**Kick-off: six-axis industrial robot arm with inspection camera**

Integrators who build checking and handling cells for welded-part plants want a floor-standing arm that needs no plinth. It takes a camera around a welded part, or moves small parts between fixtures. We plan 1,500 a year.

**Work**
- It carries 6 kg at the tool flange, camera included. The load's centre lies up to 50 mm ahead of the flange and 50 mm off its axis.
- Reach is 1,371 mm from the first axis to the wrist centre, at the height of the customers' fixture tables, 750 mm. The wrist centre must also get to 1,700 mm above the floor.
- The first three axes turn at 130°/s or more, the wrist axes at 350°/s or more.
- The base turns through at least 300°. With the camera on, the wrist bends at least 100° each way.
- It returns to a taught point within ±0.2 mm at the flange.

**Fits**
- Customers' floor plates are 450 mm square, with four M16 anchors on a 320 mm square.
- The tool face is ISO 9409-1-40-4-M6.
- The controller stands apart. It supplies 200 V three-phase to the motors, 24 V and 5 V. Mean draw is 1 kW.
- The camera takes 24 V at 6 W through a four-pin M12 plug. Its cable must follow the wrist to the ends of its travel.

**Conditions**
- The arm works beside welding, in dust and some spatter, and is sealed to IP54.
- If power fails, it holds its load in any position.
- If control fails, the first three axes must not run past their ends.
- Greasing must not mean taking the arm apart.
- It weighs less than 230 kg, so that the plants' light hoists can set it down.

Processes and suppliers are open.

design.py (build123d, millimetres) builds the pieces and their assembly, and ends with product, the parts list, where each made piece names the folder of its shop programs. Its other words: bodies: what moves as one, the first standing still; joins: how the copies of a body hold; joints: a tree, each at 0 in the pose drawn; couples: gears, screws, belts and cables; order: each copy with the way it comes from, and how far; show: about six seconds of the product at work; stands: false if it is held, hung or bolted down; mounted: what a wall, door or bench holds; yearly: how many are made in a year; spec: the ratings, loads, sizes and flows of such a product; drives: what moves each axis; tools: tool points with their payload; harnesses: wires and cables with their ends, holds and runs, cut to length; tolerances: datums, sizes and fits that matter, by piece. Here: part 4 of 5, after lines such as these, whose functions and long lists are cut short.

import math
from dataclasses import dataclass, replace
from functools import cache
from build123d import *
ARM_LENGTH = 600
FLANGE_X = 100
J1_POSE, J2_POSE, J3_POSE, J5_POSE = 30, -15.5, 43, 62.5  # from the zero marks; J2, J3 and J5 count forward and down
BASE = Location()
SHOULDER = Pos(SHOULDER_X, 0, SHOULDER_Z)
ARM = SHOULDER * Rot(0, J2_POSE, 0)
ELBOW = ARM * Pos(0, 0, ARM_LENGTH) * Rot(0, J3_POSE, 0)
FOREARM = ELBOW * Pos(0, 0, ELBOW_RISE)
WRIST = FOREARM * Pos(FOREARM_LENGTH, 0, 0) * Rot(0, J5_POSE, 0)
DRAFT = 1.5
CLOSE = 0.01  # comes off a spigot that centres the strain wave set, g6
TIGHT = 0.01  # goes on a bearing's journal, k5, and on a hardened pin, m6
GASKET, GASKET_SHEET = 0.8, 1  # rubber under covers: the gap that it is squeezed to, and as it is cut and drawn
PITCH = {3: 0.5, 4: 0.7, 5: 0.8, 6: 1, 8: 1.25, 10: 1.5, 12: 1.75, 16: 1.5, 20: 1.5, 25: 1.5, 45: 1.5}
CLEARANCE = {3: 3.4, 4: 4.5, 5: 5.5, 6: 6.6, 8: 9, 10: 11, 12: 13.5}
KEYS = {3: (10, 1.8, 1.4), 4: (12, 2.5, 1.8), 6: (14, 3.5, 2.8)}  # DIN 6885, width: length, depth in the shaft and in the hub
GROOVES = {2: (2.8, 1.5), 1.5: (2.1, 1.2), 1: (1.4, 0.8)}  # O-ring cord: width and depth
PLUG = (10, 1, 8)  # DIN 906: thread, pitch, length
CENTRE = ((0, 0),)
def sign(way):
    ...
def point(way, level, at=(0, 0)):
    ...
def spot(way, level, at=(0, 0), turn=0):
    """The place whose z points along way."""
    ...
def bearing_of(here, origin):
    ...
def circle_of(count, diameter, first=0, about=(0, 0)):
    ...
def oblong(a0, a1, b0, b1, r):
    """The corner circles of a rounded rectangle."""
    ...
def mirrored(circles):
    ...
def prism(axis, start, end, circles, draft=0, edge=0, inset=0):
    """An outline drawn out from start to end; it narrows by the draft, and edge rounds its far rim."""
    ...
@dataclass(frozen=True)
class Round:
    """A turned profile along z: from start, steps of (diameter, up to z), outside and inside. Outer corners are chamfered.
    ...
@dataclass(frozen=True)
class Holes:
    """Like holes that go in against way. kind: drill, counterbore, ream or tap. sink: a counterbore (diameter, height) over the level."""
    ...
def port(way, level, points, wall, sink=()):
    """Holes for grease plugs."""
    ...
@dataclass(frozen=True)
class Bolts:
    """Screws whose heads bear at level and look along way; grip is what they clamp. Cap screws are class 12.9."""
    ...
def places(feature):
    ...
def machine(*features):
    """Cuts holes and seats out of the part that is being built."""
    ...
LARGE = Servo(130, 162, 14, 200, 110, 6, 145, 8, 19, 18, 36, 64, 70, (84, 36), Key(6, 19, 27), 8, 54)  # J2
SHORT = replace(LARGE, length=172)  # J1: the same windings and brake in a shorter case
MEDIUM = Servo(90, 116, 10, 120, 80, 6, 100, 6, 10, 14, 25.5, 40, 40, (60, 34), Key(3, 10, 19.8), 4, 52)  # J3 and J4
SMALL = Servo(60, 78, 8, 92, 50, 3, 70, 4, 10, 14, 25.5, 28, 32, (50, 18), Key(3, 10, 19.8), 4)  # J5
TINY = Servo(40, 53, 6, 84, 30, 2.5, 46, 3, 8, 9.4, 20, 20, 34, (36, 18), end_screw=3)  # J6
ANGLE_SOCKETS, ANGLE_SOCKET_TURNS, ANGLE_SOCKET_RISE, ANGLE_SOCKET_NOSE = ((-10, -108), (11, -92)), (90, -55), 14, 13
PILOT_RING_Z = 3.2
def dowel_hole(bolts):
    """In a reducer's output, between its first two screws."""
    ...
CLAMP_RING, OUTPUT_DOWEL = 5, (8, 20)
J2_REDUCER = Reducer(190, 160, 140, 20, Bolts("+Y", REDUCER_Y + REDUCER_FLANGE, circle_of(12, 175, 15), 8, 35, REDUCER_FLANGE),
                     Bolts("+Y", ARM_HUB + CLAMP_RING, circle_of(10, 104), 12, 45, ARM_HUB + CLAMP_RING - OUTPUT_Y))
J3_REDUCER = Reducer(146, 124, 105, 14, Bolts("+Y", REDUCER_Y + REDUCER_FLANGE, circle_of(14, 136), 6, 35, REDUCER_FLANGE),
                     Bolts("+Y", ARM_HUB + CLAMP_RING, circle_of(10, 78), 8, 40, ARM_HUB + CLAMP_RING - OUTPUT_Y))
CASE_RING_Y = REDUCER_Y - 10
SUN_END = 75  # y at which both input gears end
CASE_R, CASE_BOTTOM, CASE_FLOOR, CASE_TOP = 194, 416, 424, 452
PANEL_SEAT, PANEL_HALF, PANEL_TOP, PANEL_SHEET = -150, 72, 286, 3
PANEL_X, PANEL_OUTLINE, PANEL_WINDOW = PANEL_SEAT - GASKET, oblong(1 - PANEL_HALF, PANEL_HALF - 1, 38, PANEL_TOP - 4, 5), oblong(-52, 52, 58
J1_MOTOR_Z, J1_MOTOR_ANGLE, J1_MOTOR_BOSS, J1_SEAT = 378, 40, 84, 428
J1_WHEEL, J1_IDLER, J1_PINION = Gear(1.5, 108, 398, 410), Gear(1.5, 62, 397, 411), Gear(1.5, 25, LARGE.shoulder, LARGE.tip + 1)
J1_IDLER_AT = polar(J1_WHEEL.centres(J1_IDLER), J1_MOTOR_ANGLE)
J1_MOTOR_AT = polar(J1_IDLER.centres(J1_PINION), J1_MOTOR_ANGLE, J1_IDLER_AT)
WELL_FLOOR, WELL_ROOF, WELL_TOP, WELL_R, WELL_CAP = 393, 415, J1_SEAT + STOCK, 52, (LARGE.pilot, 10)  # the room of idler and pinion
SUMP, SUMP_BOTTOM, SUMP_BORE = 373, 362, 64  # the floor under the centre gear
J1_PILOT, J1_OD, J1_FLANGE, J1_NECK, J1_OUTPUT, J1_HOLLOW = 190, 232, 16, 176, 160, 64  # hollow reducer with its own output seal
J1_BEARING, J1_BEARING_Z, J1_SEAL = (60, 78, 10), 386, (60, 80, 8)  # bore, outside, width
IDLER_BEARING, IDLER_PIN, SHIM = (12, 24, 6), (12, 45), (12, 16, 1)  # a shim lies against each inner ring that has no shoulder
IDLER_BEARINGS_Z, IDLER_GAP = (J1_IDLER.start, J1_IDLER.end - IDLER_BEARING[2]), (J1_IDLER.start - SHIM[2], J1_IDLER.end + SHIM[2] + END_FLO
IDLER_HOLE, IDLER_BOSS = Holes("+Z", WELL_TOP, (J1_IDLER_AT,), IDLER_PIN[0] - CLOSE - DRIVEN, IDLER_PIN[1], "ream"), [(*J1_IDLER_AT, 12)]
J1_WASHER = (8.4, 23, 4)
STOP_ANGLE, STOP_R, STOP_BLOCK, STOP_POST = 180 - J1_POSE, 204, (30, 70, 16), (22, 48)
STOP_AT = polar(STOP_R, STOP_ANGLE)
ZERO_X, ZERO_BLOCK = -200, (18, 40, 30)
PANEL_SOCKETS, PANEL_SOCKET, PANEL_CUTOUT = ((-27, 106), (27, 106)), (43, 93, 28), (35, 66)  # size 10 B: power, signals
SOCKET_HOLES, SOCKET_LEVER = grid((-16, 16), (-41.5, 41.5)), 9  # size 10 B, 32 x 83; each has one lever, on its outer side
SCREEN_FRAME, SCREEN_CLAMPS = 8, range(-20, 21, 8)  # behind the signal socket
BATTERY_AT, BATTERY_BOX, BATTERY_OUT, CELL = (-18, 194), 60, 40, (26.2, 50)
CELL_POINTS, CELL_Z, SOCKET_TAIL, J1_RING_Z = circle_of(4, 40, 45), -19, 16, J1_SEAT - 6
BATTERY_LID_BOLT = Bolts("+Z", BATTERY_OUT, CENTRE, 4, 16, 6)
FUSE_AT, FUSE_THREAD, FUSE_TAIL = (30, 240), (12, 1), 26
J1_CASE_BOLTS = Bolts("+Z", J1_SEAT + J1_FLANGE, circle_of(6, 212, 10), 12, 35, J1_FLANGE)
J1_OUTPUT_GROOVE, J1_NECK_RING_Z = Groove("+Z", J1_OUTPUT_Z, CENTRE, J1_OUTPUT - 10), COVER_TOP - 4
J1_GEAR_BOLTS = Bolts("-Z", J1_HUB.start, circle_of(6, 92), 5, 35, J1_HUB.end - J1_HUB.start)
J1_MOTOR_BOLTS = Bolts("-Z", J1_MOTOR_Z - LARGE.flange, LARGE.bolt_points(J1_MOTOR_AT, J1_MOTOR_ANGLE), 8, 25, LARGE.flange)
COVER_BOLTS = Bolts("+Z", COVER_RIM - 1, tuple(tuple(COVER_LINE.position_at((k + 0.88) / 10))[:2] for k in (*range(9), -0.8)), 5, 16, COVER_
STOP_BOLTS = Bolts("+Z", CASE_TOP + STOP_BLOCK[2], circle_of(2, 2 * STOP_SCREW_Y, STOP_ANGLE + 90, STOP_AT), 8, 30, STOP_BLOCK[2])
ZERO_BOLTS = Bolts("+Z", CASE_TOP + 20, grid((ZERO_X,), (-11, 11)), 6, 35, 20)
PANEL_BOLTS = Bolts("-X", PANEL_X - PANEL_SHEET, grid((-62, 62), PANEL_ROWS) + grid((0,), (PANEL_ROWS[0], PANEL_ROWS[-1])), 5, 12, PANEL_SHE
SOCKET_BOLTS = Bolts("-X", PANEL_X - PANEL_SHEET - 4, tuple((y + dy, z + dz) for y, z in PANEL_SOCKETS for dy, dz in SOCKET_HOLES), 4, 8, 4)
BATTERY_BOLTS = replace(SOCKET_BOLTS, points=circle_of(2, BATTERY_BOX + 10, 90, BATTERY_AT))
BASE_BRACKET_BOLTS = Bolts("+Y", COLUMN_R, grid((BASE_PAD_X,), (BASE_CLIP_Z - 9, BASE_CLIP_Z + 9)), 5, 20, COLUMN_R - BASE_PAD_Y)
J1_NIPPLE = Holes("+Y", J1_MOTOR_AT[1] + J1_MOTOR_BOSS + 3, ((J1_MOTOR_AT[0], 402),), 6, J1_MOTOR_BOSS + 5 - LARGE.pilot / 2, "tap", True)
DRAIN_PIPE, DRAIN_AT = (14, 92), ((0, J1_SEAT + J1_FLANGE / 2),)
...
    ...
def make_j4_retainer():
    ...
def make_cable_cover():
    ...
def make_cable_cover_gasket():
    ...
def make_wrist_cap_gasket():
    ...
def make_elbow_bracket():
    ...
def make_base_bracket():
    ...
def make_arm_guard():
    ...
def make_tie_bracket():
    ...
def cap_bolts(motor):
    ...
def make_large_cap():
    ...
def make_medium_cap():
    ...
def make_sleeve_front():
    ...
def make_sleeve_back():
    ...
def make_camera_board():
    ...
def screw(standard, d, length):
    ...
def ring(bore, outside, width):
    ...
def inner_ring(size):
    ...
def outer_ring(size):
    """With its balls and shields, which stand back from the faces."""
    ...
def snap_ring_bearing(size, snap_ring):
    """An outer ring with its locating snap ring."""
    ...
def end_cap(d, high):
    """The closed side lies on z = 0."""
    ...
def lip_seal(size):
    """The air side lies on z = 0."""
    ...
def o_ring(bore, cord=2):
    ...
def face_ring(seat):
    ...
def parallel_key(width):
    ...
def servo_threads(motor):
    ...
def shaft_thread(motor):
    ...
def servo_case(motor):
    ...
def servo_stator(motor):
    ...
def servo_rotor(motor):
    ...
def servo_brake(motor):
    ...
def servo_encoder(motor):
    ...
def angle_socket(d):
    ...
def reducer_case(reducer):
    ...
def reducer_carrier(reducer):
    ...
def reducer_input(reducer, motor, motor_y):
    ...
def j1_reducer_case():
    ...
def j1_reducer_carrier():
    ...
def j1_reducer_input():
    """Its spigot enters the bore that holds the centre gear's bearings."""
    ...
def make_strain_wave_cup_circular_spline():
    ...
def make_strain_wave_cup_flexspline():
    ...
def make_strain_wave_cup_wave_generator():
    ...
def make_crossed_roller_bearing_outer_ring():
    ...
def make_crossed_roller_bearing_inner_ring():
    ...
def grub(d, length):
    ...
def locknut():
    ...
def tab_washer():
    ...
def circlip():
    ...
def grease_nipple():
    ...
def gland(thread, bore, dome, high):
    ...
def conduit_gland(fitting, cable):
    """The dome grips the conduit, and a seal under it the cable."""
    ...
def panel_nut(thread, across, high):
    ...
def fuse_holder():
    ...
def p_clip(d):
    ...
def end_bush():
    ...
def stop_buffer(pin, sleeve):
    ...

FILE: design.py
@cache
def stop_pad(size):
    with BuildPart() as pad:
        with BuildSketch():
            RectangleRounded(*size[:2], 2)
        extrude(amount=size[2])
    return pad.part


@cache
def bumper():
    d, high, stud = DOG_BUMPER
    return turned(Round(-stud, ((DOG_THREAD.d, 0), (d, high))))


def sleeve_tie():
    (wide, thick), (long, high) = SLEEVE_TIE, SLEEVE_TIE_HEAD
    with BuildPart() as tie:
        with BuildSketch():
            Circle(SLEEVE_FOOT_R + thick)
            with Locations((0, SLEEVE_FOOT_R + high / 2)):
                RectangleRounded(long, high, 1)
            Circle(SLEEVE_FOOT_R, mode=Mode.SUBTRACT)
        extrude(amount=wide)
    return tie.part


def tie_saddle():
    wide, long, high = SADDLE
    with BuildPart() as saddle:
        add(prism("Z", 0, high, oblong(-wide / 2, wide / 2, -long / 2, long / 2, 1)))
        add(prism("X", -wide / 2, wide / 2, oblong(-1.5, 1.5, high - 2.2, high - 0.9, 0.3)), mode=Mode.SUBTRACT)
        machine(Holes("+Z", SADDLE_BOLT.grip, CENTRE, CLEARANCE[3], SADDLE_BOLT.grip, through=True, sink=(6, high)))
    return saddle.part


@cache
def pull_pin(d, length, depth, fit=TIGHT):
    """Its outer end has a thread to draw it by."""
    end = length - depth
    return turned(Round(-depth, ((d + fit, end),), ((0, end - 0.75 * d), (d / 2, end)), 1))


def drain_pipe():
    d, long = DRAIN_PIPE
    with BuildPart() as pipe:
        revolve(Round(-PLUG[2], ((PLUG[0], 0), (d, long)), ((6, long - J1_DRAIN.depth), (PLUG[0], long))).section(), Axis.Z)
        with BuildSketch(Plane.XY.offset(long)):
            RegularPolygon(8.5, 6, major_radius=False)
            Circle(d / 2 - 1, mode=Mode.SUBTRACT)
        extrude(amount=-10)
    return pipe.part


@cache
def panel_socket():
    (wide, long, high), (w, h) = PANEL_SOCKET, PANEL_CUTOUT
    with BuildPart() as socket:
        add(prism("Z", 0, 4, oblong(-wide / 2, wide / 2, -long / 2, long / 2, 5)))
        add(prism("Z", 0, high, oblong(-wide / 2, wide / 2, 10 - long / 2, long / 2 - 10, 4)))
        add(prism("Z", 0, -SOCKET_TAIL, oblong(-w / 2, w / 2, -h / 2, h / 2, 3), inset=0.5))
        add(prism("Z", high, 8, oblong(-w / 2, w / 2, -h / 2, h / 2, 2)), mode=Mode.SUBTRACT)
        # the locking lever, shut
        grip = (wide / 2 + SOCKET_LEVER - 3, high + 6, 3)
        add(prism("Y", 9 - long / 2, long / 2 - 9, [grip], inset=0.5))
        for side in (-1, 1):
            add(prism("Y", side * (long / 2 - 10), side * (long / 2 - 8.8), [(0, 17, 5), grip]))
        machine(Holes("+Z", 4, SOCKET_HOLES, CLEARANCE[4], 4, through=True))
        with Locations((0, 0, 8)):
            with GridLocations(5, 8, 6, 7):
                Hole(1.2, 6)
    return socket.part


def screen_frame():
    """It is bonded to the earth terminal of its socket, and has a clamp for the screen of each cable."""
    edge = PANEL_CUTOUT[0] / 2 - 0.5
    with BuildPart() as frame:
        add(prism("X", edge - 1, edge, oblong(-28, 28, -SOCKET_TAIL - SCREEN_FRAME, -SOCKET_TAIL, 1)))
        for y in SCREEN_CLAMPS:
            add(prism("X", edge - 2.5, edge, oblong(y - 3, y + 3, -SOCKET_TAIL - SCREEN_FRAME, -SOCKET_TAIL - 3, 1)))
    return frame.part

def battery_case():
    half = BATTERY_BOX / 2
    with BuildPart() as case:
        add(prism("Z", CELL_Z - 3, BATTERY_OUT - 6, oblong(-half, half, -half, half, 6)))
        add(prism("Z", 0, 4, oblong(-half - 4, half + 4, -half - 10, half + 10, 6)))
        for at in CELL_POINTS:
            add(prism("Z", CELL_Z, BATTERY_OUT, [(*at, CELL[0] / 2 + 0.2)]), mode=Mode.SUBTRACT)
        machine(Holes("+Z", 4, circle_of(2, BATTERY_BOX + 10, 90), CLEARANCE[4], 4, through=True), BATTERY_LID_BOLT.tapped())
    return case.part


def battery_lid():
    half = BATTERY_BOX / 2
    with BuildPart() as lid:
        add(prism("Z", BATTERY_OUT - 6, BATTERY_OUT, oblong(-half, half, -half, half, 6), edge=2))
        for at in CELL_POINTS:
            add(prism("Z", BATTERY_OUT - 6, CELL_Z + CELL[1], [(*at, 4)]))
        machine(BATTERY_LID_BOLT.clear())
    return lid.part


@cache
def cell():
    return turned(Round(0, ((CELL[0], CELL[1] - 1.5), (7, CELL[1]))))


def box_outside():
    with BuildPart() as body:
        add(prism("Z", BOX_DEPTH, 0, BOX_OUTLINE, BOX_DRAFT, 4))
        for at in LID_BOLTS.points:
            add(prism("Z", 0, BOX_DEPTH - 13, [(*at, 3)], 1), mode=Mode.SUBTRACT)
        for at in BOX_BOLTS.points:
            add(prism("Z", 0, BOX_WALL, [(*at, CLEARANCE[5] / 2)]), mode=Mode.SUBTRACT)
    return body.part


def box_inside():
    with BuildPart() as room:
        add(prism("Z", BOX_DEPTH, BOX_WALL, BOX_OUTLINE, BOX_DRAFT, 1.5, BOX_WALL))
        for bolts, top, r in ((LID_BOLTS, BOX_DEPTH, 5.2), (BOARD_BOLTS, BOARD_Z, 3.3)):
            for at in bolts.points:
                add(prism("Z", 0, top, [(*at, r)], DRAFT), mode=Mode.SUBTRACT)
    return room.part


def box_pins():
    """Pilot holes of the tapping screws."""
    return [prism("Z", top, top - deep, [(*at, 1.2)], 0.5) for bolts, top, deep in ((LID_BOLTS, BOX_DEPTH, 10), (BOARD_BOLTS, BOARD_Z, 8.5)) for at in bolts.points]


def junction_box():
    with BuildPart() as box:
        add(box_outside())
        add([box_inside(), *box_pins()], mode=Mode.SUBTRACT)
        with Locations(*BOX_GLANDS):
            Cylinder(BOX_GLAND_HOLE / 2, 3 * BOX_WALL, mode=Mode.SUBTRACT)
    return box.part


def lid_body(wall=0):
    top = BOX_DEPTH + LID_DEPTH
    with BuildPart() as body:
        add(prism("Z", BOX_DEPTH, top - wall, BOX_OUTLINE, 2, 4 - wall, wall))
        for at in LID_BOLTS.points:
            add(prism("Z", top, LID_BOLTS.level - wall, [(*at, 3.5 + 0.8 * wall)], DRAFT), mode=Mode.SUBTRACT)
            add(prism("Z", BOX_DEPTH, top, [(*at, 1.6)]), mode=Mode.SUBTRACT)
    return body.part


def box_lid():
    with BuildPart() as lid:
        add(lid_body())
        add(lid_body(BOX_WALL), mode=Mode.SUBTRACT)
    return lid.part


def lid_gasket():
    half = [(BOX_SIZE[0] / 2 - a, side * (BOX_SIZE[1] / 2 - b), 2) for side, a, b in ((-1, 28, 6), (-1, 6, 28), (1, 6, 28), (1, 28, 6))]
    holes = Holes("-Z", BOX_DEPTH, LID_BOLTS.points, CLEARANCE[3], GASKET_SHEET, through=True)
    return plate("Z", BOX_DEPTH, GASKET_SHEET, BOX_OUTLINE, holes, windows=[half + mirrored(half)])


def camera():
    with BuildPart() as body:
        add(prism("X", CAMERA_X, CAMERA_X + CAMERA_HEIGHT, oblong(-MOUNT_HALF + 0.5, MOUNT_HALF - 0.5, *CAMERA_Z, 3), edge=2))
        machine(CAMERA_BOLTS.tapped(), C_MOUNT)
    return body.part


def lens():
    d, long = LENS
    return turned(Round(1 - C_MOUNT.depth, ((C_MOUNT.d, 0), (d - 2, 6), (d, 26), (d - 3, 30), (d, long)), ((0, long - 4), (d - 5, long))))


# ================================================================ Places

J1_MOTOR = spot("+Z", J1_MOTOR_Z, J1_MOTOR_AT, J1_MOTOR_ANGLE + 90)
J1_IDLER_TURN = J1_IDLER.meshed(J1_WHEEL, 0, J1_MOTOR_ANGLE)
IDLER = spot("+Z", 0, J1_IDLER_AT, J1_IDLER_TURN)
J1_ROTOR = spot("+Z", J1_MOTOR_Z, J1_MOTOR_AT, J1_PINION.meshed(J1_IDLER, J1_IDLER_TURN, J1_MOTOR_ANGLE))
J2_MOTOR = spot("+Y", J2_MOTOR_Y, J2_AT, 90)
J3_MOTOR = ELBOW * spot("+Y", J3_MOTOR_Y, turn=180)
ARM_TOP = ARM * Pos(0, 0, ARM_LENGTH)
J4_TURN = J4_PINION.meshed(J4_WHEEL, 0, J4_COUNTER_ANGLE)
J4_AXIS, J4_COUNTER = ELBOW * spot("+X", 0, J4_AT), ELBOW * spot("+X", 0, J4_COUNTER_AT, J4_TURN)
J4_MOTOR = ELBOW * spot("+X", GEARBOX_REAR, J4_MOTOR_AT, -90)
J4_ROTOR = ELBOW * spot("+X", GEARBOX_REAR, J4_MOTOR_AT, MOTOR_PINION.meshed(J4_FIRST, J4_TURN, bearing_of(J4_MOTOR_AT, J4_COUNTER_AT)))
J5_SECOND_TURN = J5_PINION.meshed(J5_WHEEL, -J5_POSE, 180)
J5_FIRST_TURN = J5_PINION.meshed(J5_SECOND, J5_SECOND_TURN, 180)
J5_AXIS = FOREARM * spot("-Y", 0, J5_AT)
J5_OUTPUT = WRIST * spot("-Y", 0)
J5_SECOND_SHAFT = FOREARM * spot("-Y", J5_MID, J5_SECOND_AT, J5_SECOND_TURN)
J5_FIRST_SHAFT = FOREARM * spot("-Y", J5_MID, J5_FIRST_AT, J5_FIRST_TURN) * Rot(180, 0, 0)
J5_MOTOR = FOREARM * spot("-Y", J5_MOTOR_Y, J5_MOTOR_AT)
J5_ROTOR = FOREARM * spot("-Y", J5_MOTOR_Y, J5_MOTOR_AT, MOTOR_PINION.meshed(J5_FIRST, J5_FIRST_TURN, 180))
J6_AXIS, J6_MOTOR, J6_REDUCER = WRIST * spot("+X", 0), WRIST * spot("+X", WRIST_FRONT, turn=180), WRIST * spot("-X", SPLINE_SEAT)
MOTORS = {"J1": (SHORT, (J1_MOTOR,)), "Large": (LARGE, (J2_MOTOR,)), "Medium": (MEDIUM, (J3_MOTOR, J4_MOTOR)), "J5": (SMALL, (J5_MOTOR,)), "J6": (TINY, (J6_MOTOR,))}
OUTER_MOTORS = {"J1": (SHORT, J1_MOTOR), "J2": (LARGE, J2_MOTOR), "J3": (MEDIUM, J3_MOTOR), "J4": (MEDIUM, J4_MOTOR)}
CAPS = {axis: place * Pos(0, 0, -motor.length) * Rot(180, 0, 0) for axis, (motor, place) in OUTER_MOTORS.items()}
POWER_SOCKETS, ENCODER_SOCKETS = ([motor * spot("+X", MEDIUM.body / 2, at, turn) for motor, turn in zip((J3_MOTOR, J4_MOTOR), ANGLE_SOCKET_TURNS)] for at in ANGLE_SOCKETS)
COUNTER_BEARINGS = [J4_COUNTER * Pos(0, 0, x) for x in J4_COUNTER_X] + [shaft * Pos(0, 0, z) for shaft in (J5_FIRST_SHAFT, J5_SECOND_SHAFT) for z in (J5_COUNTERSHAFT.start, J5_SPAN)]
SLEEVE = Pos(*SLEEVE_AT, TURRET_COVER_TOP) * Rot(0, 0, SLEEVE_ANGLE)
SADDLE_PLACE = WRIST * spot("+Y", CABLE_FLOOR, SADDLE_BOLT.points[0], SADDLE_TURN)
BATTERY = spot("-X", PANEL_X - PANEL_SHEET, BATTERY_AT)
FUSE = spot("-X", PANEL_X - PANEL_SHEET, FUSE_AT)
PANEL_PLACES = [spot("-X", PANEL_X - PANEL_SHEET, at, 180 * (at[0] < 0)) for at in PANEL_SOCKETS]
PINNED = [(ELBOW, "+X", GEARBOX_RIM, GEARBOX_DOWELS), (FOREARM, "+X", NECK_END, FOREARM_DOWELS), (FOREARM, "-Y", GEAR_FACE, SIDE_DOWELS)]
OUTPUTS = [(BASE, TURRET_BOLTS), (ARM, J2_REDUCER.output_bolts), (ARM_TOP, J3_REDUCER.output_bolts)]
SHIMMED = [(J4_COUNTER, GEARBOX_WALL), (J5_FIRST_SHAFT, J5_SPAN - 1), (J5_SECOND_SHAFT, J5_SPAN - 1),
           *((IDLER, z) for z in (IDLER_GAP[0], J1_IDLER.end, IDLER_BEARINGS_Z[1] - 2 * SHIM[2], IDLER_BEARINGS_Z[1] - SHIM[2]))]
# Each axis has a grease inlet and an outlet; J6 is also packed at assembly
PORTS = [(BASE, J1_DRAIN), (BASE, J2_DRAIN), *((ELBOW, drain) for drain in ELBOW_DRAINS), (FOREARM, SIDE_PLUGS), (ELBOW, J4_ANVIL_PORT), (J6_AXIS, J6_OUTLET)]
OVER = Rot(180, 0, 0)

# Every screw in metal goes in with thread lock, which also seals those that reach grease; only some names say so
# name: (bolts, the frames in which they stand, body)
SCREWS = {
    "J1 case screw": (J1_CASE_BOLTS, [BASE], "base"),
    "Centre gear screw": (J1_GEAR_BOLTS, [BASE], "centre gear"), "J1 motor screw": (J1_MOTOR_BOLTS, [BASE], "base"),
    "J1 pinion screw, thread lock": (Bolts("+Z", J1_PINION.end + J1_WASHER[2], CENTRE, 8, 20, J1_WASHER[2] + 1, "ISO7380"), [J1_ROTOR], "J1 rotor"),
    "Gear cover screw": (COVER_BOLTS, [BASE], "base"), "Stop block screw": (STOP_BOLTS, [BASE], "base"),
    "Zero block screw": (ZERO_BOLTS, [BASE], "base"), "Panel screw": (PANEL_BOLTS, [BASE], "base"),
    "Socket screw": (SOCKET_BOLTS, [BASE], "base"), "Battery case screw": (BATTERY_BOLTS, [BASE], "base"), "Battery lid screw": (BATTERY_LID_BOLT, [BATTERY], "base"),
    "Base bracket screw": (BASE_BRACKET_BOLTS, [BASE], "base"), "Base clip screw": (BASE_CLIP.bolt, [BASE], "base"),
    "Base earth screw": (BASE_EARTH_BOLT, [BASE], "base"), "Arm earth screw": (ARM_EARTH_BOLT, [ARM], "lower arm"),
    "Turret screw": (TURRET_BOLTS, [BASE], "turret"), "Turret cover screw": (TURRET_COVER_BOLTS, [BASE], "turret"),
    "J2 case screw": (J2_REDUCER.case_bolts, [SHOULDER], "turret"), "J2 motor screw": (J2_MOTOR_BOLTS, [BASE], "turret"),
    "J2 input screw": (Bolts("+Z", SUN_END - J2_MOTOR_Y, CENTRE, 8, 70, 54), [J2_MOTOR], "J2 rotor"),
    "J2 output screw": (J2_REDUCER.output_bolts, [ARM], "lower arm"), "J3 output screw": (J3_REDUCER.output_bolts, [ARM_TOP], "lower arm"),
    "Guard screw": (GUARD_BOLTS, [ARM], "lower arm"),
    "Arm clip screw": (replace(ARM_CLIPS[0].bolt, points=tuple(clip.bolt.points[0] for clip in ARM_CLIPS)), [ARM], "lower arm"),
    "J3 case screw": (J3_REDUCER.case_bolts, [ELBOW], "elbow"), "J3 motor screw": (J3_MOTOR_BOLTS, [ELBOW], "elbow"),
    "J3 input screw": (Bolts("+Z", SUN_END - J3_MOTOR_Y, CENTRE, 4, 60, 49.5), [J3_MOTOR], "J3 rotor"),
    "J4 motor screw": (J4_MOTOR_BOLTS, [ELBOW], "elbow"), "J4 housing screw": (GEARBOX_BOLTS, [ELBOW], "elbow"), "J4 retainer screw": (J4_RETAINER_BOLTS, [ELBOW], "elbow"),
    "J4 pinion screw, thread lock": (PINION_BOLT, [J4_ROTOR], "J4 rotor"), "J5 pinion screw, thread lock": (PINION_BOLT, [J5_ROTOR], "J5 rotor"),
    "Elbow bracket screw, thread lock": (ELBOW_BRACKET_BOLTS, [ELBOW], "elbow"), "Elbow clip screw": (ELBOW_CLIP.bolt, [ELBOW], "elbow"), "Tool clip screw": (TOOL_CLIP.bolt, [ELBOW], "elbow"),
    "Guide post screw": (POST_BOLTS, [ELBOW], "elbow"), "Guide clamp screw": (POST_CLAMP_BOLT, [ELBOW], "elbow"),
    "Box screw": (BOX_BOLTS, [BOX], "elbow"), "Lid screw": (LID_BOLTS, [LID], "elbow"), "Board screw": (BOARD_BOLTS, [BOX], "elbow"),
    "Neck screw": (NECK_BOLTS, [FOREARM], "forearm"), "Forearm screw": (FOREARM_BOLTS, [FOREARM], "forearm"), "Tie bracket screw, thread lock": (TIE_BOLTS, [FOREARM], "forearm"),
    "J5 motor screw": (J5_MOTOR_BOLTS, [FOREARM], "forearm"), "Side cover screw": (SIDE_BOLTS, [FOREARM], "forearm"),
    "Cable cover screw": (CABLE_COVER_BOLTS, [FOREARM], "forearm"), "Wrist clip screw": (WRIST_CLIP.bolt, [FOREARM], "forearm"),
    "J5 wheel screw": (J5_WHEEL_BOLTS, [WRIST], "wrist"), "Trunnion screw": (TRUNNION_BOLTS, [WRIST], "wrist"), "Wrist cap screw": (WRIST_CAP_BOLTS, [WRIST], "wrist"),
    "J6 motor screw": (J6_MOTOR_BOLTS, [WRIST], "wrist"), "J6 housing screw": (J6_HOUSING_BOLTS, [WRIST], "wrist"), "Spline screw": (SPLINE_BOLTS, [WRIST], "wrist"),
    "Retainer screw": (RETAINER_BOLTS, [WRIST], "wrist"), "Cup screw": (CUP_BOLTS, [WRIST], "flange"), "Mount screw": (MOUNT_BOLTS, [WRIST], "flange"),
    "Camera screw": (CAMERA_BOLTS, [WRIST], "flange"), "Vent screw": (VENT_BOLT, [FOREARM], "forearm"), "Saddle screw": (SADDLE_BOLT, [WRIST], "wrist"),
    "Generator screw, thread lock": (GENERATOR_BOLT, [WRIST], "J6 rotor"),
}


def screws(name):
    bolts, frames, _ = SCREWS[name]
    return [frame * place * screw(bolts.standard, bolts.d, bolts.length) for frame in frames for place in places(bolts)]


if __name__ == "__main__":
    assembly = Compound(children=[
        BASE * make_pedestal(),  # Pedestal-1
        BASE * j1_reducer_case(),  # J1 reducer case-1
        BASE * j1_reducer_carrier(),  # J1 reducer carrier-1
        BASE * j1_reducer_input(),  # J1 reducer input-1
        Pos(0, 0, J1_RING_Z) * o_ring(J1_PILOT - 3),  # J1 case O-ring-1
        Pos(0, 0, J1_NECK_RING_Z) * o_ring(J1_NECK - 3),  # J1 neck O-ring-1
        BASE * face_ring(J1_OUTPUT_GROOVE),  # J1 output O-ring-1
        *[frame * places(dowel_hole(bolts))[0] * Pos(0, 0, -OUTPUT_DOWEL[1] / 2) * ring(0, *OUTPUT_DOWEL) for frame, bolts in OUTPUTS],  # Output dowel
        BASE * make_j1_spindle(),  # J1 spindle-1
        *[Pos(0, 0, J1_BEARING_Z + k * J1_BEARING[2]) * inner_ring(J1_BEARING) for k in range(2)],  # Centre bearing inner ring
        *[Pos(0, 0, J1_BEARING_Z + k * J1_BEARING[2]) * outer_ring(J1_BEARING) for k in range(2)],  # Centre bearing outer ring
        Pos(0, 0, J1_BEARING_Z) * circlip(),  # Circlip-1
        BASE * make_centre_gear(),  # Centre gear-1
        IDLER * make_j1_idler(),  # J1 idler-1
        *[IDLER * Pos(0, 0, z) * inner_ring(IDLER_BEARING) for z in IDLER_BEARINGS_Z],  # Idler bearing inner ring
        *[IDLER * Pos(0, 0, z) * outer_ring(IDLER_BEARING) for z in IDLER_BEARINGS_Z],  # Idler bearing outer ring
        places(IDLER_HOLE)[0] * pull_pin(*IDLER_PIN, IDLER_HOLE.depth, -CLOSE),  # Idler pin-1
        Pos(*J1_MOTOR_AT, WELL_TOP) * end_cap(*WELL_CAP),  # End cap-1
        J1_ROTOR * make_j1_pinion(),  # J1 pinion-1
        J1_ROTOR * Pos(0, 0, J1_PINION.end) * ring(*J1_WASHER),  # J1 pinion washer-1
        BASE * make_gear_cover_gasket(),  # Gear cover gasket-1
        BASE * make_gear_cover(),  # Gear cover-1
        Pos(0, 0, SUMP - J1_SEAL[2]) * lip_seal(J1_SEAL),  # J1 seal-1
        spot("+Z", CASE_TOP, STOP_AT, STOP_ANGLE) * make_stop_block(),  # Stop block-1
        spot("+Z", STOP_BOLTS.level, STOP_AT) * make_stop_post(),  # Stop post-1
        Pos(ZERO_X, 0, CASE_TOP) * make_zero_block(),  # Zero block-1
        places(J1_CASE_PORT)[0] * drain_pipe(),  # Drain pipe-1
        BASE * make_panel_gasket(),  # Panel gasket-1
        BASE * make_connector_panel(),  # Connector panel-1
        *[place * panel_socket() for place in PANEL_PLACES],  # Panel socket
        PANEL_PLACES[1] * screen_frame(),  # Screen frame-1
        BATTERY * battery_case(),  # Battery case-1
        BATTERY * battery_lid(),  # Battery lid-1
        *[BATTERY * Pos(*at, CELL_Z + CELL[1] / 2) * Rot(180 * k, 0, 0) * Pos(0, 0, -CELL[1] / 2) * cell() for k, at in enumerate(CELL_POINTS)],  # Backup cell
        FUSE * fuse_holder(),  # Fuse holder-1
        FUSE * Pos(0, 0, -PANEL_SHEET) * panel_nut(FUSE_THREAD[0], 15, 3),  # Fuse holder nut-1
        BASE * make_base_bracket(),  # Base bracket-1
        BASE_CLIP.place * p_clip(BASE_CLIP.d),  # Base clip-1
        places(J1_GLANDS)[0] * gland(*MOTOR_FITTING),  # Cable gland-1
        places(J1_GLANDS)[1] * gland(*ENCODER_FITTING),  # Encoder gland-1
        *[BOX * place * conduit_gland(CONDUIT_FITTING, CABLE_D) for place in BOX_GLANDS],  # Conduit gland
        *[BOX * place * Pos(0, 0, -BOX_WALL) * panel_nut(CONDUIT_FITTING[0], 22, 5) for place in BOX_GLANDS],  # Gland nut
        BASE * make_turret(),  # Turret-1
        *[spot(way, sign(way) * DOG_HALF, DOG_THREAD.points[0]) * bumper() for way in ("+Y", "-Y")],  # Dog bumper
        *[stop.place * stop_pad(stop.pad) for stop in J2_STOPS],  # J2 stop pad
        places(TURRET_GLAND)[0] * conduit_gland(TURRET_FITTING, BUNDLE_D),  # Turret gland-1
        BASE * make_turret_gasket(),  # Turret gasket-1
        BASE * make_turret_cover(),  # Turret cover-1
        SLEEVE * gland(*SLEEVE_FITTING),  # Sleeve gland-1
        SLEEVE * make_sleeve_front(),  # Sleeve front-1
        SLEEVE * make_sleeve_back(),  # Sleeve back-1
        SLEEVE * Pos(0, 0, SLEEVE_TIE_Z) * sleeve_tie(),  # Sleeve tie-1
        *[frame * clip.place * p_clip(clip.d) for frame, clip in zip((ARM, ARM, ELBOW), (*ARM_CLIPS, ELBOW_CLIP))],  # Harness clip
        SHOULDER * reducer_case(J2_REDUCER),  # J2 reducer case-1
        ARM * reducer_carrier(J2_REDUCER),  # J2 reducer carrier-1
        J2_MOTOR * reducer_input(J2_REDUCER, LARGE, J2_MOTOR_Y),  # J2 reducer input-1
        SHOULDER * spot("+Y", CASE_RING_Y) * o_ring(J2_REDUCER.pilot - 3),  # J2 case O-ring-1
        ARM * face_ring(J2_REDUCER.face_groove),  # J2 output O-ring-1
        ARM * make_lower_arm(),  # Lower arm-1
        ARM * make_j2_clamp_ring(),  # J2 clamp ring-1
        ARM_TOP * make_j3_clamp_ring(),  # J3 clamp ring-1

        *[ARM * place * pull_pin(*J2_STOP_PIN, J2_PIN_HOLES.depth) for place in places(J2_PIN_HOLES)],  # J2 stop pin
        *[ARM * place * stop_buffer(J2_STOP_PIN, J2_SLEEVE) for place in places(J2_PIN_HOLES)],  # Stop buffer
        ARM * places(J3_PIN_HOLES)[0] * pull_pin(*J3_STOP_PIN, J3_PIN_HOLES.depth),  # J3 stop pin-1
        ARM * places(J3_PIN_HOLES)[0] * stop_buffer(J3_STOP_PIN, J3_SLEEVE),  # J3 stop buffer-1
        ARM * make_arm_guard(),  # Arm guard-1
        *[place * grease_nipple() for place in (places(J1_NIPPLE)[0], *(ARM * place for place in places(ARM_NIPPLES)), ELBOW * places(J4_NIPPLE)[0], J6_AXIS * places(J6_NIPPLE)[0])],  # Grease nipple
        *[frame * place * grub(PLUG[0], PLUG[2]) for frame, holes in PORTS for place in places(holes)],  # Grease plug
        ELBOW * reducer_case(J3_REDUCER),  # J3 reducer case-1
        ARM_TOP * reducer_carrier(J3_REDUCER),  # J3 reducer carrier-1
        J3_MOTOR * reducer_input(J3_REDUCER, MEDIUM, J3_MOTOR_Y),  # J3 reducer input-1
        ELBOW * spot("+Y", CASE_RING_Y) * o_ring(J3_REDUCER.pilot - 3),  # J3 case O-ring-1
        ARM_TOP * face_ring(J3_REDUCER.face_groove),  # J3 output O-ring-1
        ELBOW * make_elbow_housing(),  # Elbow housing-1
        *[ELBOW * stop.place * stop_pad(stop.pad) for stop in J3_STOPS],  # J3 stop pad
        ELBOW * make_j4_housing(),  # J4 housing-1
        *[frame * spot(way, level, at) * Pos(0, 0, -DOWEL[1] / 2) * ring(0, *DOWEL) for frame, way, level, pair in PINNED for at in pair],  # Dowel
        ELBOW * make_j4_gasket(),  # J4 gasket-1
        J4_AXIS * make_j4_spindle(),  # J4 spindle-1
        *[J4_AXIS * Pos(0, 0, x) * inner_ring(J4_BEARING) for x in J4_BEARINGS_X],  # J4 bearing inner ring
        *[J4_AXIS * Pos(0, 0, x) * outer_ring(J4_BEARING) for x in J4_BEARINGS_X],  # J4 bearing outer ring
        J4_AXIS * Pos(0, 0, GEARBOX_NOSE) * OVER * lip_seal(J4_SEAL),  # J4 seal-1
        J4_AXIS * Pos(0, 0, GEARBOX_WALL - J4_TAIL_SEAL[2]) * lip_seal(J4_TAIL_SEAL),  # J4 tail seal-1
        J4_AXIS * make_j4_output_wheel(),  # J4 output wheel-1
        J4_AXIS * make_j4_spacer(),  # J4 spacer-1
        J4_AXIS * make_j4_outer_spacer(),  # J4 outer spacer-1
        ELBOW * make_j4_retainer(),  # J4 retainer-1
        J4_AXIS * Pos(0, 0, J4_NUT_X + J4_NUT[2]) * tab_washer(),  # J4 tab washer-1
        J4_AXIS * Pos(0, 0, J4_NUT_X) * locknut(),  # J4 locknut-1
        J4_AXIS * Pos(0, 0, J4_SPINDLE.start) * turned(SPINDLE_GROMMET),  # Spindle grommet-1
        J4_COUNTER * make_j4_countershaft(),  # J4 countershaft-1
        J4_COUNTER * make_j4_first_wheel(),  # J4 first wheel-1
        *[place * inner_ring(COUNTER_BEARING) for place in COUNTER_BEARINGS],  # Countershaft bearing inner ring
        *[place * outer_ring(COUNTER_BEARING) for place in COUNTER_BEARINGS],  # Countershaft bearing outer ring
        *[shaft * Pos(0, 0, z) * ring(*SHIM) for shaft, z in SHIMMED],  # Shim ring
        *[rotor * make_motor_pinion() for rotor in (J4_ROTOR, J5_ROTOR)],  # Motor pinion
        *[rotor * Pos(0, 0, MOTOR_PINION.end) * ring(4.3, 12, 1) for rotor in (J4_ROTOR, J5_ROTOR)],  # Pinion washer
        *[shaft * key.place * parallel_key(6) for shaft, key in ((J1_ROTOR, LARGE.key), (J2_MOTOR, LARGE.key), (J4_AXIS, J4_KEY))],  # Large key
        *[shaft * key.place * parallel_key(4) for shaft, key in ((J4_COUNTER, J4_FIRST_KEY), (J5_FIRST_SHAFT, J5_KEY), (J5_SECOND_SHAFT, J5_KEY))],  # Countershaft key
        *[shaft * MEDIUM.key.place * parallel_key(3) for shaft in (J3_MOTOR, J4_ROTOR, J5_ROTOR)],  # Small key
        ELBOW * make_elbow_bracket(),  # Elbow bracket-1
        ELBOW * TOOL_CLIP.place * p_clip(TOOL_CLIP.d),  # Tool clip-1
        BOX * junction_box(),  # Junction box-1
        BOX * make_box_plate(),  # Box plate-1
        BOX * lid_gasket(),  # Lid gasket-1
        LID * box_lid(),  # Box lid-1
        BOX * Pos(*BOARD_AT, BOARD_Z) * make_camera_board(),  # Camera board-1
        ELBOW * make_guide_post(),  # Guide post-1
        ELBOW * spot("+X", GUIDE_X[0], (GUIDE_Y, GUIDE_Z)) * make_guide_tube(),  # Guide tube-1
        *[ELBOW * spot(way, x, (GUIDE_Y, GUIDE_Z)) * end_bush() for way, x in zip(("-X", "+X"), GUIDE_X)],  # Guide bush
        FOREARM * face_ring(NECK_GROOVE),  # Neck O-ring-1
        FOREARM * make_forearm_neck(),  # Forearm neck-1
        J5_MOTOR * Pos(0, 0, GROOVES[1.5][1] / 2) * o_ring(SMALL.pilot, 1.5),  # J5 motor O-ring-1
        FOREARM * make_wrist_housing(),  # Wrist housing-1
        FOREARM * make_tie_bracket(),  # Tie bracket-1
        FOREARM * WRIST_CLIP.place * p_clip(WRIST_CLIP.d),  # Wrist clip-1
        *[shaft * make_j5_countershaft() for shaft in (J5_FIRST_SHAFT, J5_SECOND_SHAFT)],  # J5 countershaft
        J5_FIRST_SHAFT * make_j5_first_wheel(),  # J5 first wheel-1
        J5_SECOND_SHAFT * make_j5_second_wheel(),  # J5 second wheel-1
        J5_OUTPUT * make_j5_output_wheel(),  # J5 output wheel-1
        J5_AXIS * Pos(0, 0, -GEAR_FLOOR - J5_BEARING[2]) * inner_ring(J5_BEARING),  # J5 bearing inner ring-1
        J5_AXIS * Pos(0, 0, -GEAR_FLOOR - J5_BEARING[2]) * outer_ring(J5_BEARING),  # J5 bearing outer ring-1
        J5_AXIS * Pos(0, 0, FORK_HALF + 1) * lip_seal(J5_SEAL),  # J5 seal-1
        J5_AXIS * Pos(0, 0, -J5_FAR_Y) * OVER * inner_ring(J5_FAR_BEARING),  # Trunnion bearing inner ring-1
        J5_AXIS * Pos(0, 0, -J5_FAR_Y) * OVER * snap_ring_bearing(J5_FAR_BEARING, J5_SNAP_RING),  # Trunnion bearing outer ring-1
        J5_OUTPUT * Pos(0, 0, TRUNNION.outside[0][1]) * ring(*J5_SHIM),  # J5 shim-1
        J5_OUTPUT * make_trunnion(),  # Trunnion-1
        J5_OUTPUT * Pos(0, 0, TRUNNION.start) * ring(*TRUNNION_LINER),  # Trunnion bush-1
        SADDLE_PLACE * tie_saddle(),  # Tie saddle-1
        FOREARM * make_side_cover(),  # Side cover-1
        FOREARM * make_cable_cover_gasket(),  # Cable cover gasket-1
        FOREARM * make_cable_cover(),  # Cable cover-1
        WRIST * make_wrist_body(),  # Wrist body-1
        WRIST * make_wrist_cap_gasket(),  # Wrist cap gasket-1
        WRIST * make_wrist_cap(),  # Wrist cap-1
        J6_AXIS * make_j6_motor_plate(),  # J6 motor plate-1
        J6_MOTOR * Pos(0, 0, GROOVES[1][1] / 2) * o_ring(TINY.pilot, 1),  # J6 motor O-ring-1
        WRIST * face_ring(J6_PLATE_GROOVE),  # J6 plate O-ring-1
        J6_AXIS * make_j6_housing(),  # J6 housing-1
        J6_AXIS * Pos(0, 0, J6_FACE - GROOVES[1.5][1] / 2) * o_ring(J6_BEARING[1], 1.5),  # J6 retainer O-ring-1
        J6_REDUCER * make_strain_wave_cup_circular_spline(),  # Circular spline-1
        J6_REDUCER * make_strain_wave_cup_flexspline(),  # Flexspline-1
        J6_REDUCER * make_strain_wave_cup_wave_generator(),  # Wave generator-1
        *[J6_REDUCER * places(hole)[0] * Pos(0, 0, 5 - hole.depth) * grub(3, 5) for hole in GENERATOR_THREADS],  # Set screw
        J6_AXIS * Pos(0, 0, SPLINE_SEAT) * ring(*GENERATOR_WASHER),  # Generator washer-1
        J6_AXIS * Pos(0, 0, J6_BEARING_X) * make_crossed_roller_bearing_inner_ring(),  # J6 bearing inner ring-1
        J6_AXIS * Pos(0, 0, J6_BEARING_X) * make_crossed_roller_bearing_outer_ring(),  # J6 bearing outer ring-1
        J6_AXIS * make_j6_clamp_disc(),  # J6 clamp disc-1
        J6_AXIS * Pos(0, 0, J6_FACE) * ring(*J6_SHIM),  # J6 shim-1
        J6_AXIS * make_j6_retainer(),  # J6 retainer-1
        J6_AXIS * Pos(0, 0, J6_RETAINER.end) * OVER * lip_seal(J6_SEAL),  # J6 seal-1
        J6_AXIS * make_tool_flange(),  # Tool flange-1
        WRIST * spot("+X", FLANGE_X - FLANGE_PIN.depth, FLANGE_PIN.points[0]) * ring(0, 6, 12),  # Flange pin-1
        WRIST * make_camera_mount(),  # Camera mount-1
        WRIST * camera(),  # Camera-1
        WRIST * spot("+X", CAMERA_X + CAMERA_HEIGHT) * lens(),  # Lens-1
        J1_MOTOR * servo_case(SHORT),  # J1 motor case-1
        J1_MOTOR * servo_stator(SHORT),  # J1 motor stator-1
        J1_MOTOR * servo_brake(SHORT),  # J1 motor brake-1
        J1_MOTOR * servo_encoder(SHORT),  # J1 motor encoder-1
        J1_ROTOR * servo_rotor(SHORT),  # J1 motor rotor-1
        J2_MOTOR * servo_case(LARGE),  # Large motor case-1
        J2_MOTOR * servo_stator(LARGE),  # Large motor stator-1
        J2_MOTOR * servo_brake(LARGE),  # Large motor brake-1
        J2_MOTOR * servo_encoder(LARGE),  # Large motor encoder-1
        J2_MOTOR * servo_rotor(LARGE),  # Large motor rotor-1
        *[place * servo_case(MEDIUM) for place in MOTORS["Medium"][1]],  # Medium motor case
        *[place * servo_stator(MEDIUM) for place in MOTORS["Medium"][1]],  # Medium motor stator
        *[place * servo_brake(MEDIUM) for place in MOTORS["Medium"][1]],  # Medium motor brake
        *[place * servo_encoder(MEDIUM) for place in MOTORS["Medium"][1]],  # Medium motor encoder
        *[place * servo_rotor(MEDIUM) for place in (J3_MOTOR, J4_ROTOR)],  # Medium motor rotor
        *[place * servo_case(SMALL) for place in MOTORS["J5"][1]],  # J5 motor case
        *[place * servo_stator(SMALL) for place in MOTORS["J5"][1]],  # J5 motor stator
        *[place * servo_brake(SMALL) for place in MOTORS["J5"][1]],  # J5 motor brake
        *[place * servo_encoder(SMALL) for place in MOTORS["J5"][1]],  # J5 motor encoder
        J5_ROTOR * servo_rotor(SMALL),  # J5 motor rotor-1
        *[place * servo_case(TINY) for place in MOTORS["J6"][1]],  # J6 motor case
        *[place * servo_stator(TINY) for place in MOTORS["J6"][1]],  # J6 motor stator
        *[place * servo_brake(TINY) for place in MOTORS["J6"][1]],  # J6 motor brake
        *[place * servo_encoder(TINY) for place in MOTORS["J6"][1]],  # J6 motor encoder
        J6_MOTOR * servo_rotor(TINY),  # J6 motor rotor-1
        *[place * Pos(0, 0, PILOT_RING_Z) * o_ring(LARGE.pilot - 3) for place in (J1_MOTOR, J2_MOTOR)],  # Large motor O-ring
        *[place * Pos(0, 0, PILOT_RING_Z) * o_ring(MEDIUM.pilot - 3) for place in MOTORS["Medium"][1]],  # Medium motor O-ring
        *[place * angle_socket(19) for place in POWER_SOCKETS],  # Power socket
        *[place * angle_socket(14) for place in ENCODER_SOCKETS],  # Encoder socket
        *[CAPS[axis] * make_large_cap() for axis in ("J1", "J2")],  # Large cap
        *[CAPS[axis] * make_medium_cap() for axis in ("J3", "J4")],  # Medium cap
        *[CAPS[axis] * places(bolts)[0] * screw("ISO7380", 3, 8) for axis, (motor, _) in OUTER_MOTORS.items() for bolts in cap_bolts(motor)],  # Cap screw
        *screws("J1 case screw"),  # J1 case screw
        *screws("Centre gear screw"),  # Centre gear screw
        *screws("J1 motor screw"),  # J1 motor screw
        *screws("J1 pinion screw, thread lock"),  # J1 pinion screw, thread lock
        *screws("Gear cover screw"),  # Gear cover screw
        *screws("Stop block screw"),  # Stop block screw
        *screws("Zero block screw"),  # Zero block screw
        *screws("Panel screw"),  # Panel screw
        *screws("Socket screw"),  # Socket screw
        *screws("Battery case screw"),  # Battery case screw
        *screws("Battery lid screw"),  # Battery lid screw
        *screws("Base bracket screw"),  # Base bracket screw
        *screws("Base clip screw"),  # Base clip screw
        *screws("Base earth screw"),  # Base earth screw
        *screws("Arm earth screw"),  # Arm earth screw
        *screws("Turret screw"),  # Turret screw
        *screws("Turret cover screw"),  # Turret cover screw
        *screws("J2 case screw"),  # J2 case screw
        *screws("J2 motor screw"),  # J2 motor screw
        *screws("J2 input screw"),  # J2 input screw
        *screws("J2 output screw"),  # J2 output screw
        *screws("J3 output screw"),  # J3 output screw
        *screws("Guard screw"),  # Guard screw
        *screws("Arm clip screw"),  # Arm clip screw
        *screws("J3 case screw"),  # J3 case screw
        *screws("J3 motor screw"),  # J3 motor screw
        *screws("J3 input screw"),  # J3 input screw
        *screws("J4 motor screw"),  # J4 motor screw
        *screws("J4 housing screw"),  # J4 housing screw
        *screws("J4 retainer screw"),  # J4 retainer screw
        *screws("J4 pinion screw, thread lock"),  # J4 pinion screw, thread lock
        *screws("J5 pinion screw, thread lock"),  # J5 pinion screw, thread lock
        *screws("Elbow bracket screw, thread lock"),  # Elbow bracket screw, thread lock
        *screws("Elbow clip screw"),  # Elbow clip screw
        *screws("Tool clip screw"),  # Tool clip screw
        *screws("Guide post screw"),  # Guide post screw
        *screws("Guide clamp screw"),  # Guide clamp screw
        *screws("Box screw"),  # Box screw
        *screws("Lid screw"),  # Lid screw
        *screws("Board screw"),  # Board screw
        *screws("Neck screw"),  # Neck screw
        *screws("Forearm screw"),  # Forearm screw
        *screws("Tie bracket screw, thread lock"),  # Tie bracket screw, thread lock
        *screws("J5 motor screw"),  # J5 motor screw
        *screws("Side cover screw"),  # Side cover screw
        *screws("Cable cover screw"),  # Cable cover screw
        *screws("Wrist clip screw"),  # Wrist clip screw
        *screws("J5 wheel screw"),  # J5 wheel screw
        *screws("Trunnion screw"),  # Trunnion screw
        *screws("Wrist cap screw"),  # Wrist cap screw
        *screws("J6 motor screw"),  # J6 motor screw
        *screws("J6 housing screw"),  # J6 housing screw
        *screws("Spline screw"),  # Spline screw
        *screws("Retainer screw"),  # Retainer screw
        *screws("Cup screw"),  # Cup screw
        *screws("Mount screw"),  # Mount screw
        *screws("Camera screw"),  # Camera screw
        *screws("Vent screw"),  # Vent screw
        *screws("Saddle screw"),  # Saddle screw
        *screws("Generator screw, thread lock"),  # Generator screw, thread lock
    ])


# ================================================================ Product

def xyz(frame, *local):
    return [round(v, 3) for v in (frame * Pos(*local)).position]


def toward(frame, way):
    return [round(v, 6) for v in (frame * Pos(point(way, sign(way)))).position - frame.position]


def one(*names):
    return [name if name[-1].isdigit() or name[0] == "@" else f"{name}-1" for name in names]


def some(name, *numbers):
    return [f"{name}-{k}" for k in numbers]


def every(name):
    bolts, frames, _ = SCREWS[name]
    return some(name, *range(1, len(bolts.points) * len(frames) + 1))


def threads(*groups, pitch=None):
    return [{"male": False, "d": holes.d, "pitch": pitch or holes.pitch, "from": xyz(place, 0, 0, 0), "to": xyz(place, 0, 0, -holes.depth)} for holes in groups for place in places(holes)]


def thread(male, d, end, pitch=None):
    return [{"male": male, "d": d, "pitch": pitch or PITCH[d], "from": [0, 0, 0], "to": [0, 0, end]}]


def made(material, finish, *names):
    return {name: {"folder": name.lower().replace(" ", "_"), "material": material, "finish": finish} for name in names}


def bought(name, material, finish, grams, **more):
    return {"bought": name, "material": material, "finish": finish, "grams": grams, **more}


def servo_pieces(size, name, case, stator, rotor, brake, encoder):
    motor = MOTORS[size][0]
    return {f"{size} motor case": bought(name, "aluminium", BLACK, case, threads=threads(*servo_threads(motor))),
            f"{size} motor stator": bought(name, "electrical steel", "copper", stator),
            f"{size} motor rotor": bought(name, "steel", STEEL, rotor, threads=threads(shaft_thread(motor))),
            f"{size} motor brake": bought(name, "steel", "zinc steel", brake),
            f"{size} motor encoder": bought(name, "aluminium", "black plastic", encoder)}


def reducer_pieces(axis, name, grams, output, *inputs, ports=()):
    return {f"{axis} reducer case": bought(name, "steel", "blackened steel", grams[0], threads=threads(*ports)),
            f"{axis} reducer carrier": bought(name, "steel", STEEL, grams[1], threads=threads(output.tapped())),
            f"{axis} reducer input": bought(name, "steel", STEEL, grams[2], threads=threads(*inputs))}


def bearing_pieces(piece, name, grams):
    return {f"{piece} bearing {side} ring": bought(name, "bearing steel", STEEL, share * grams) for side, share in (("inner", 0.35), ("outer", 0.65))}


def rings(piece, k=1):
    return [f"{piece} bearing inner ring-{k}", f"{piece} bearing outer ring-{k}"]


def pins(k):
    return some("Dowel", 2 * k - 1, 2 * k)


def stator_side(size, k=1):
    sockets = [f"Power socket-{k}", f"Encoder socket-{k}"] if size == "Medium" else []
    return [f"{size} motor {part}-{k}" for part in ("case", "stator", "brake", "encoder")] + sockets


YELLOW, BLACK, STEEL = "#e3c010 paint", "black paint", "bright steel"
SERVO = "AC servo motor 200 V {}, with shaft oil seal, absolute encoder and 24 V spring brake {} N m"
MEDIUM_SERVO = SERVO.format("0.5 kW, 1.6 N m, 4000 rpm, 90 frame", 3)
SEALS = {"J1 seal": J1_SEAL, "J4 seal": J4_SEAL, "J4 tail seal": J4_TAIL_SEAL, "J5 seal": J5_SEAL, "J6 seal": J6_SEAL}
O_RINGS = {name: (pilot - 3, 2) for name, pilot in (("J1 case", J1_PILOT), ("J1 neck", J1_NECK), ("J2 case", J2_REDUCER.pilot), ("J3 case", J3_REDUCER.pilot),
                                                    ("Large motor", LARGE.pilot), ("Medium motor", MEDIUM.pilot))}
O_RINGS |= {name: (seat.bore, seat.cord) for name, seat in (("J1 output", J1_OUTPUT_GROOVE), ("J2 output", J2_REDUCER.face_groove), ("J3 output", J3_REDUCER.face_groove),
                                                            ("Neck", NECK_GROOVE), ("J6 plate", J6_PLATE_GROOVE))}
O_RINGS |= {"J5 motor": (SMALL.pilot, 1.5), "J6 motor": (TINY.pilot, 1), "J6 retainer": (J6_BEARING[1], 1.5)}
STRAIN_WAVE, BATTERY_CASE = "strain wave reducer, cup component set 17, 50 to 1, 16 N m, output boss drilled for M5", "panel battery case for 4 C cells, with lid, gasket and leads"
ENCLOSURE = "stock enclosure {} x {} x {}, abs, IP65, with lid, gasket, board bosses and M16 knock-outs".format(*BOX_SIZE, BOX_DEPTH + LID_DEPTH)
BULKHEAD_SOCKET = "heavy-duty bulkhead socket, size 10 B, single lever, with flange gasket, 42 crimp contacts, 250 V 10 A"

pieces = {
    **made("cast iron", YELLOW, "Pedestal"),
    **made("ductile iron", YELLOW, "Turret"),
    **made("aluminium A356", YELLOW, "Gear cover", "Lower arm", "Elbow housing", "J4 housing", "Forearm neck", "Wrist housing", "Side cover", "Wrist body", "Wrist cap"),
    **made("alloy steel 42CrMo4", STEEL, "Centre gear", "J1 spindle", "J4 spindle", "Tool flange"),
    **made("case-hardening steel 16MnCr5", STEEL, "J1 idler", "J1 pinion", "Motor pinion", "J4 first wheel", "J4 countershaft", "J4 output wheel", "J5 countershaft", "J5 first wheel",
           "J5 second wheel", "J5 output wheel"),
    **made("steel C45", STEEL, "Trunnion", "J6 clamp disc", "J4 spacer", "J4 outer spacer"),
    **made("steel C45", "zinc steel", "Stop block"),
    **made("mild steel S235", "zinc steel", "Stop post"),
    **made("wear steel 450 HB", "blackened steel", "J2 clamp ring", "J3 clamp ring"),
    **made("steel DC01", STEEL, "J4 retainer"),
    **made("aluminium 6061-T6", BLACK, "J6 motor plate", "J6 housing", "J6 retainer"),
    **made("aluminium 6061-T6", "aluminium", "Guide post", "Camera mount"),
    **made("aluminium 6061-T6", YELLOW, "Zero block"),
    **made("aluminium 6063-T6", "#dcdcd4 paint", "Guide tube"),
    **made("aluminium 5052-H32", YELLOW, "Turret cover", "Cable cover"),
    **made("steel DC01", YELLOW, "Connector panel", "Arm guard"),
    **made("steel DC01", "zinc steel", "Base bracket", "Elbow bracket", "Tie bracket", "Box plate"),
    **made("rubber NBR", "black rubber", "Gear cover gasket", "Wrist cap gasket", "Panel gasket"),
    **made("foam", "black rubber", "Turret gasket", "Cable cover gasket"),
    **made("card", "dark grey paint", "J4 gasket"),  # oil-proof gasket paper, grey throughout
    **made("leather", "#1c1c1e leather", "Sleeve front", "Sleeve back"),
    **made("ABS", "#c01828 plastic", "Large cap", "Medium cap"),
    **made("FR4", "green", "Camera board"),
    **servo_pieces("J1", SERVO.format("1.2 kW, 4.8 N m, 4000 rpm, short 130 frame", 8), 1750, 3100, 1500, 1000, 200),
    **servo_pieces("Large", SERVO.format("1.2 kW, 4.8 N m, 4000 rpm, 130 frame", 8), 1900, 3100, 1600, 1000, 200),
    **servo_pieces("Medium", MEDIUM_SERVO, 800, 1150, 480, 380, 90),
    **servo_pieces("J5", SERVO.format("0.2 kW, 0.64 N m, 4000 rpm, 60 frame", 1.3), 300, 420, 260, 180, 40),
    **servo_pieces("J6", SERVO.format("0.1 kW, 0.32 N m, 5000 rpm, 40 frame", 0.32), 140, 105, 150, 40, 15),
    "Power socket": bought(MEDIUM_SERVO, "zinc", "nickel", 45),
    "Encoder socket": bought(MEDIUM_SERVO, "zinc", "nickel", 25),
    **reducer_pieces("J1", "hollow cycloidal reducer, 32.5 to 1, 490 N m, with output seal and main bearings for 1760 N m", (4400, 6000, 600), TURRET_BOLTS, J1_GEAR_BOLTS.tapped(),
                     ports=[J1_CASE_PORT]),
    **reducer_pieces("J2", "two-stage cycloidal reducer, 141 to 1, 490 N m, with output seal and main bearings for 1660 N m", (3100, 6000, 200), J2_REDUCER.output_bolts),
    **reducer_pieces("J3", "two-stage cycloidal reducer, 121 to 1, 167 N m, with output seal and main bearings for 880 N m", (1800, 2800, 90), J3_REDUCER.output_bolts),
    "Circular spline": bought(STRAIN_WAVE, "cast iron", "grey steel", 75),
    "Flexspline": bought(STRAIN_WAVE, "alloy steel", STEEL, 30),
    "Wave generator": bought(STRAIN_WAVE, "bearing steel", STEEL, 45, threads=threads(*GENERATOR_THREADS)),
    **bearing_pieces("Centre", "thin section bearing 60 x 78 x 10, radial, 11.9 kN", 110),
    **bearing_pieces("Idler", "BEARING 6901", 11),
    **bearing_pieces("J4", "angular contact ball bearing 7910, 50 x 72 x 12, 15 kN", 130),
    **bearing_pieces("Countershaft", "BEARING 6900", 10),
    **bearing_pieces("J5", "deep groove ball bearing 6908, 40 x 62 x 12, 13 kN", 110),
    **bearing_pieces("Trunnion", "sealed thin section bearing 40 x 52 x 7, radial, with snap ring, 3.4 kN", 33),
    **bearing_pieces("J6", "crossed roller bearing 40 x 65 x 10, split outer ring, 10.6 kN", 160),
    **{name: bought("rotary shaft seal {} x {} x {}, type A, nbr".format(*size), "rubber", "black rubber", size[0] * size[2] / 15) for name, size in SEALS.items()},
    **{f"{name} O-ring": {"bought": f"ORING {bore}x{cord}"} for name, (bore, cord) in O_RINGS.items()},
    **{f"{name} key": bought(f"parallel key DIN6885 A {w} x {w} x {KEYS[w][0]}, steel C45", "steel", STEEL, w * w * KEYS[w][0] / 140) for name, w in (("Large", 6), ("Countershaft", 4), ("Small", 3))},
    **{f"{name} clip": bought(f"cushioned cable clamp for a bundle of {clip.d} mm, M5", "zinc steel", "zinc steel", clip.d / 2)
       for name, clip in (("Base", BASE_CLIP), ("Harness", ELBOW_CLIP), ("Tool", TOOL_CLIP), ("Wrist", WRIST_CLIP))},
    **{name: {"bought": f"TAPPING {b.d}x{b.length}", "finish": "zinc steel"} if b.standard == "TAPPING"
       else {"bought": f"{b.standard} M{b.d}x{b.length}", "finish": "zinc steel" if "earth" in name else "blackened steel"}
       for name, (b, _, _) in SCREWS.items()},
    "Cap screw": {"bought": "ISO7380 M3x8", "finish": "blackened steel"},
    "Set screw": {"bought": "ISO4026 M3x5"},
    "Dowel": {"bought": "ISO2338 4x12"},
    "Output dowel": {"bought": "ISO2338 8x20"},
    "End cap": bought("rubber-covered bore end cap {} x {}, nbr".format(*WELL_CAP), "rubber", "black rubber", 75),
    "Sleeve tie": bought("cable tie 4.8 x 200, nylon", "pa6", "black plastic", 1, flexible=True),
    "Tie saddle": bought("cable tie saddle for M3, nylon", "pa6", "white plastic", 0.4),
    "Guide bush": bought("insulating end bush for tube of 25, nylon", "pa6", "white plastic", 2),
    "Trunnion bush": bought("plastic sleeve bush 20 x 22 x 28", "pa6", "white plastic", 2),
    "Spindle grommet": bought("slit ribbed grommet for a bore of 25 and a cable of 8, nbr", "rubber", "black rubber", 4),
    "Flange pin": {"bought": "ISO2338 6x12"},
    "Circlip": bought("external circlip DIN471 60 x 2", "spring steel", "blackened steel", 13, flexible=True),
    "J4 locknut": bought("bearing locknut KM9, M45 x 1.5, with thread lock", "steel", "zinc steel", 115, threads=thread(False, J4_NUT[0], J4_NUT[2])),
    "J1 pinion washer": bought("thick hardened washer DIN6340 M8", "steel", "blackened steel", 11),
    "Pinion washer": bought("large washer ISO7093 M4", "steel", "zinc steel", 1),
    "Generator washer": bought("wide washer {} x {} x {}".format(*GENERATOR_WASHER), "steel", "zinc steel", 0.8),
    "Shim ring": bought("shim ring 12 x 16 x 1", "steel", STEEL, 1),
    "J5 shim": bought("shim ring 40 x 44 x 0.5, picked in steps of 0.05", "steel", STEEL, 1),
    "J6 shim": bought("shim ring 40 x 46 x 0.5, picked in steps of 0.02", "steel", STEEL, 1.6),
    "Grease nipple": bought("straight cone-head grease nipple M6 x 1", "zinc steel", "zinc steel", 3, threads=thread(True, 6, -5.5)),
    "Grease plug": bought("taper screw plug DIN906 M10x1, steel, hexagon socket 5", "steel", "zinc steel", 3.9, threads=thread(True, PLUG[0], -PLUG[2], PLUG[1])),
    **{name: bought("urethane buffer sleeve {} x {} x {}, 95 Shore A".format(pin[0], *sleeve), "polyurethane", "black rubber", grams)
       for name, pin, sleeve, grams in (("Stop buffer", J2_STOP_PIN, J2_SLEEVE, 11), ("J3 stop buffer", J3_STOP_PIN, J3_SLEEVE, 6))},
    **{name: bought("urethane buffer pad {} x {} x {}, 95 Shore A".format(*size), "polyurethane", "black rubber", grams)
       for name, size, grams in (("J2 stop pad", J2_PAD, 22), ("J3 stop pad", J3_PAD, 6))},
    "Dog bumper": bought("urethane bumper {} x {} with stud M6 x {}, 95 Shore A".format(*DOG_BUMPER), "polyurethane", "black rubber", 5, threads=thread(True, DOG_THREAD.d, -DOG_BUMPER[2])),
    **{name: bought("hardened dowel pin ISO8735 {} m6 x {}".format(*size), "hardened steel", "blackened steel", grams)
       for name, size, grams in (("J2 stop pin", J2_STOP_PIN, 188), ("J3 stop pin", J3_STOP_PIN, 42))},
    "Idler pin": bought("hardened precision shaft {} g6 x {}, tapped at one end".format(*IDLER_PIN), "hardened steel", STEEL, 38),
    "J4 tab washer": bought("bearing lock washer MB9", "steel", "zinc steel", 15),
    "Drain pipe": bought("grease pipe extension M10 x 1, male and female, 92 long", "steel", "zinc steel", 97,
                         threads=thread(True, PLUG[0], -PLUG[2], PLUG[1]) + threads(port("+Z", DRAIN_PIPE[1], CENTRE, J1_DRAIN.depth))),
    "Turret gland": bought("conduit gland M25 x 1.5, nylon, IP66, with a strain relief for cable of 9 to 14 mm", "pa6", "black plastic", 16, threads=thread(True, TURRET_FITTING[0], -9)),

    **{name: bought(f"cable gland M16 x 1.5, nylon, IP68, for cable of {span} mm", "pa6", "black plastic", 7, threads=thread(True, J1_GLANDS.d, -9))
       for name, span in (("Cable gland", "5 to 10"), ("Encoder gland", "2 to 6"))},
    "Conduit gland": bought("conduit gland M16 x 1.5, nylon, IP66, with a strain relief for cable of 3 to 7 mm", "pa6", "black plastic", 10, threads=thread(True, CONDUIT_FITTING[0], -9)),
    "Gland nut": bought("gland locknut M16 x 1.5, nylon", "pa6", "black plastic", 2, threads=thread(False, CONDUIT_FITTING[0], -5)),
    "Sleeve gland": bought("cable gland M25 x 1.5 with sleeve spigot, nylon", "pa6", "black plastic", 20, threads=thread(True, SLEEVE_FITTING[0], -9)),
    "Panel socket": bought(BULKHEAD_SOCKET, "aluminium", "grey paint", 170),
    "Screen frame": bought(BULKHEAD_SOCKET, "steel", "zinc steel", 6),
    "Battery case": bought(BATTERY_CASE, "ABS", "#e3c010 plastic", 70, threads=threads(BATTERY_LID_BOLT.tapped())),
    "Battery lid": bought(BATTERY_CASE, "ABS", "#e3c010 plastic", 25),
    "Junction box": bought(ENCLOSURE, "ABS", "#a9afb0 plastic", 100),
    "Box lid": bought(ENCLOSURE, "ABS", "#a9afb0 plastic", 54),
    "Lid gasket": bought(ENCLOSURE, "rubber", "black rubber", 5),
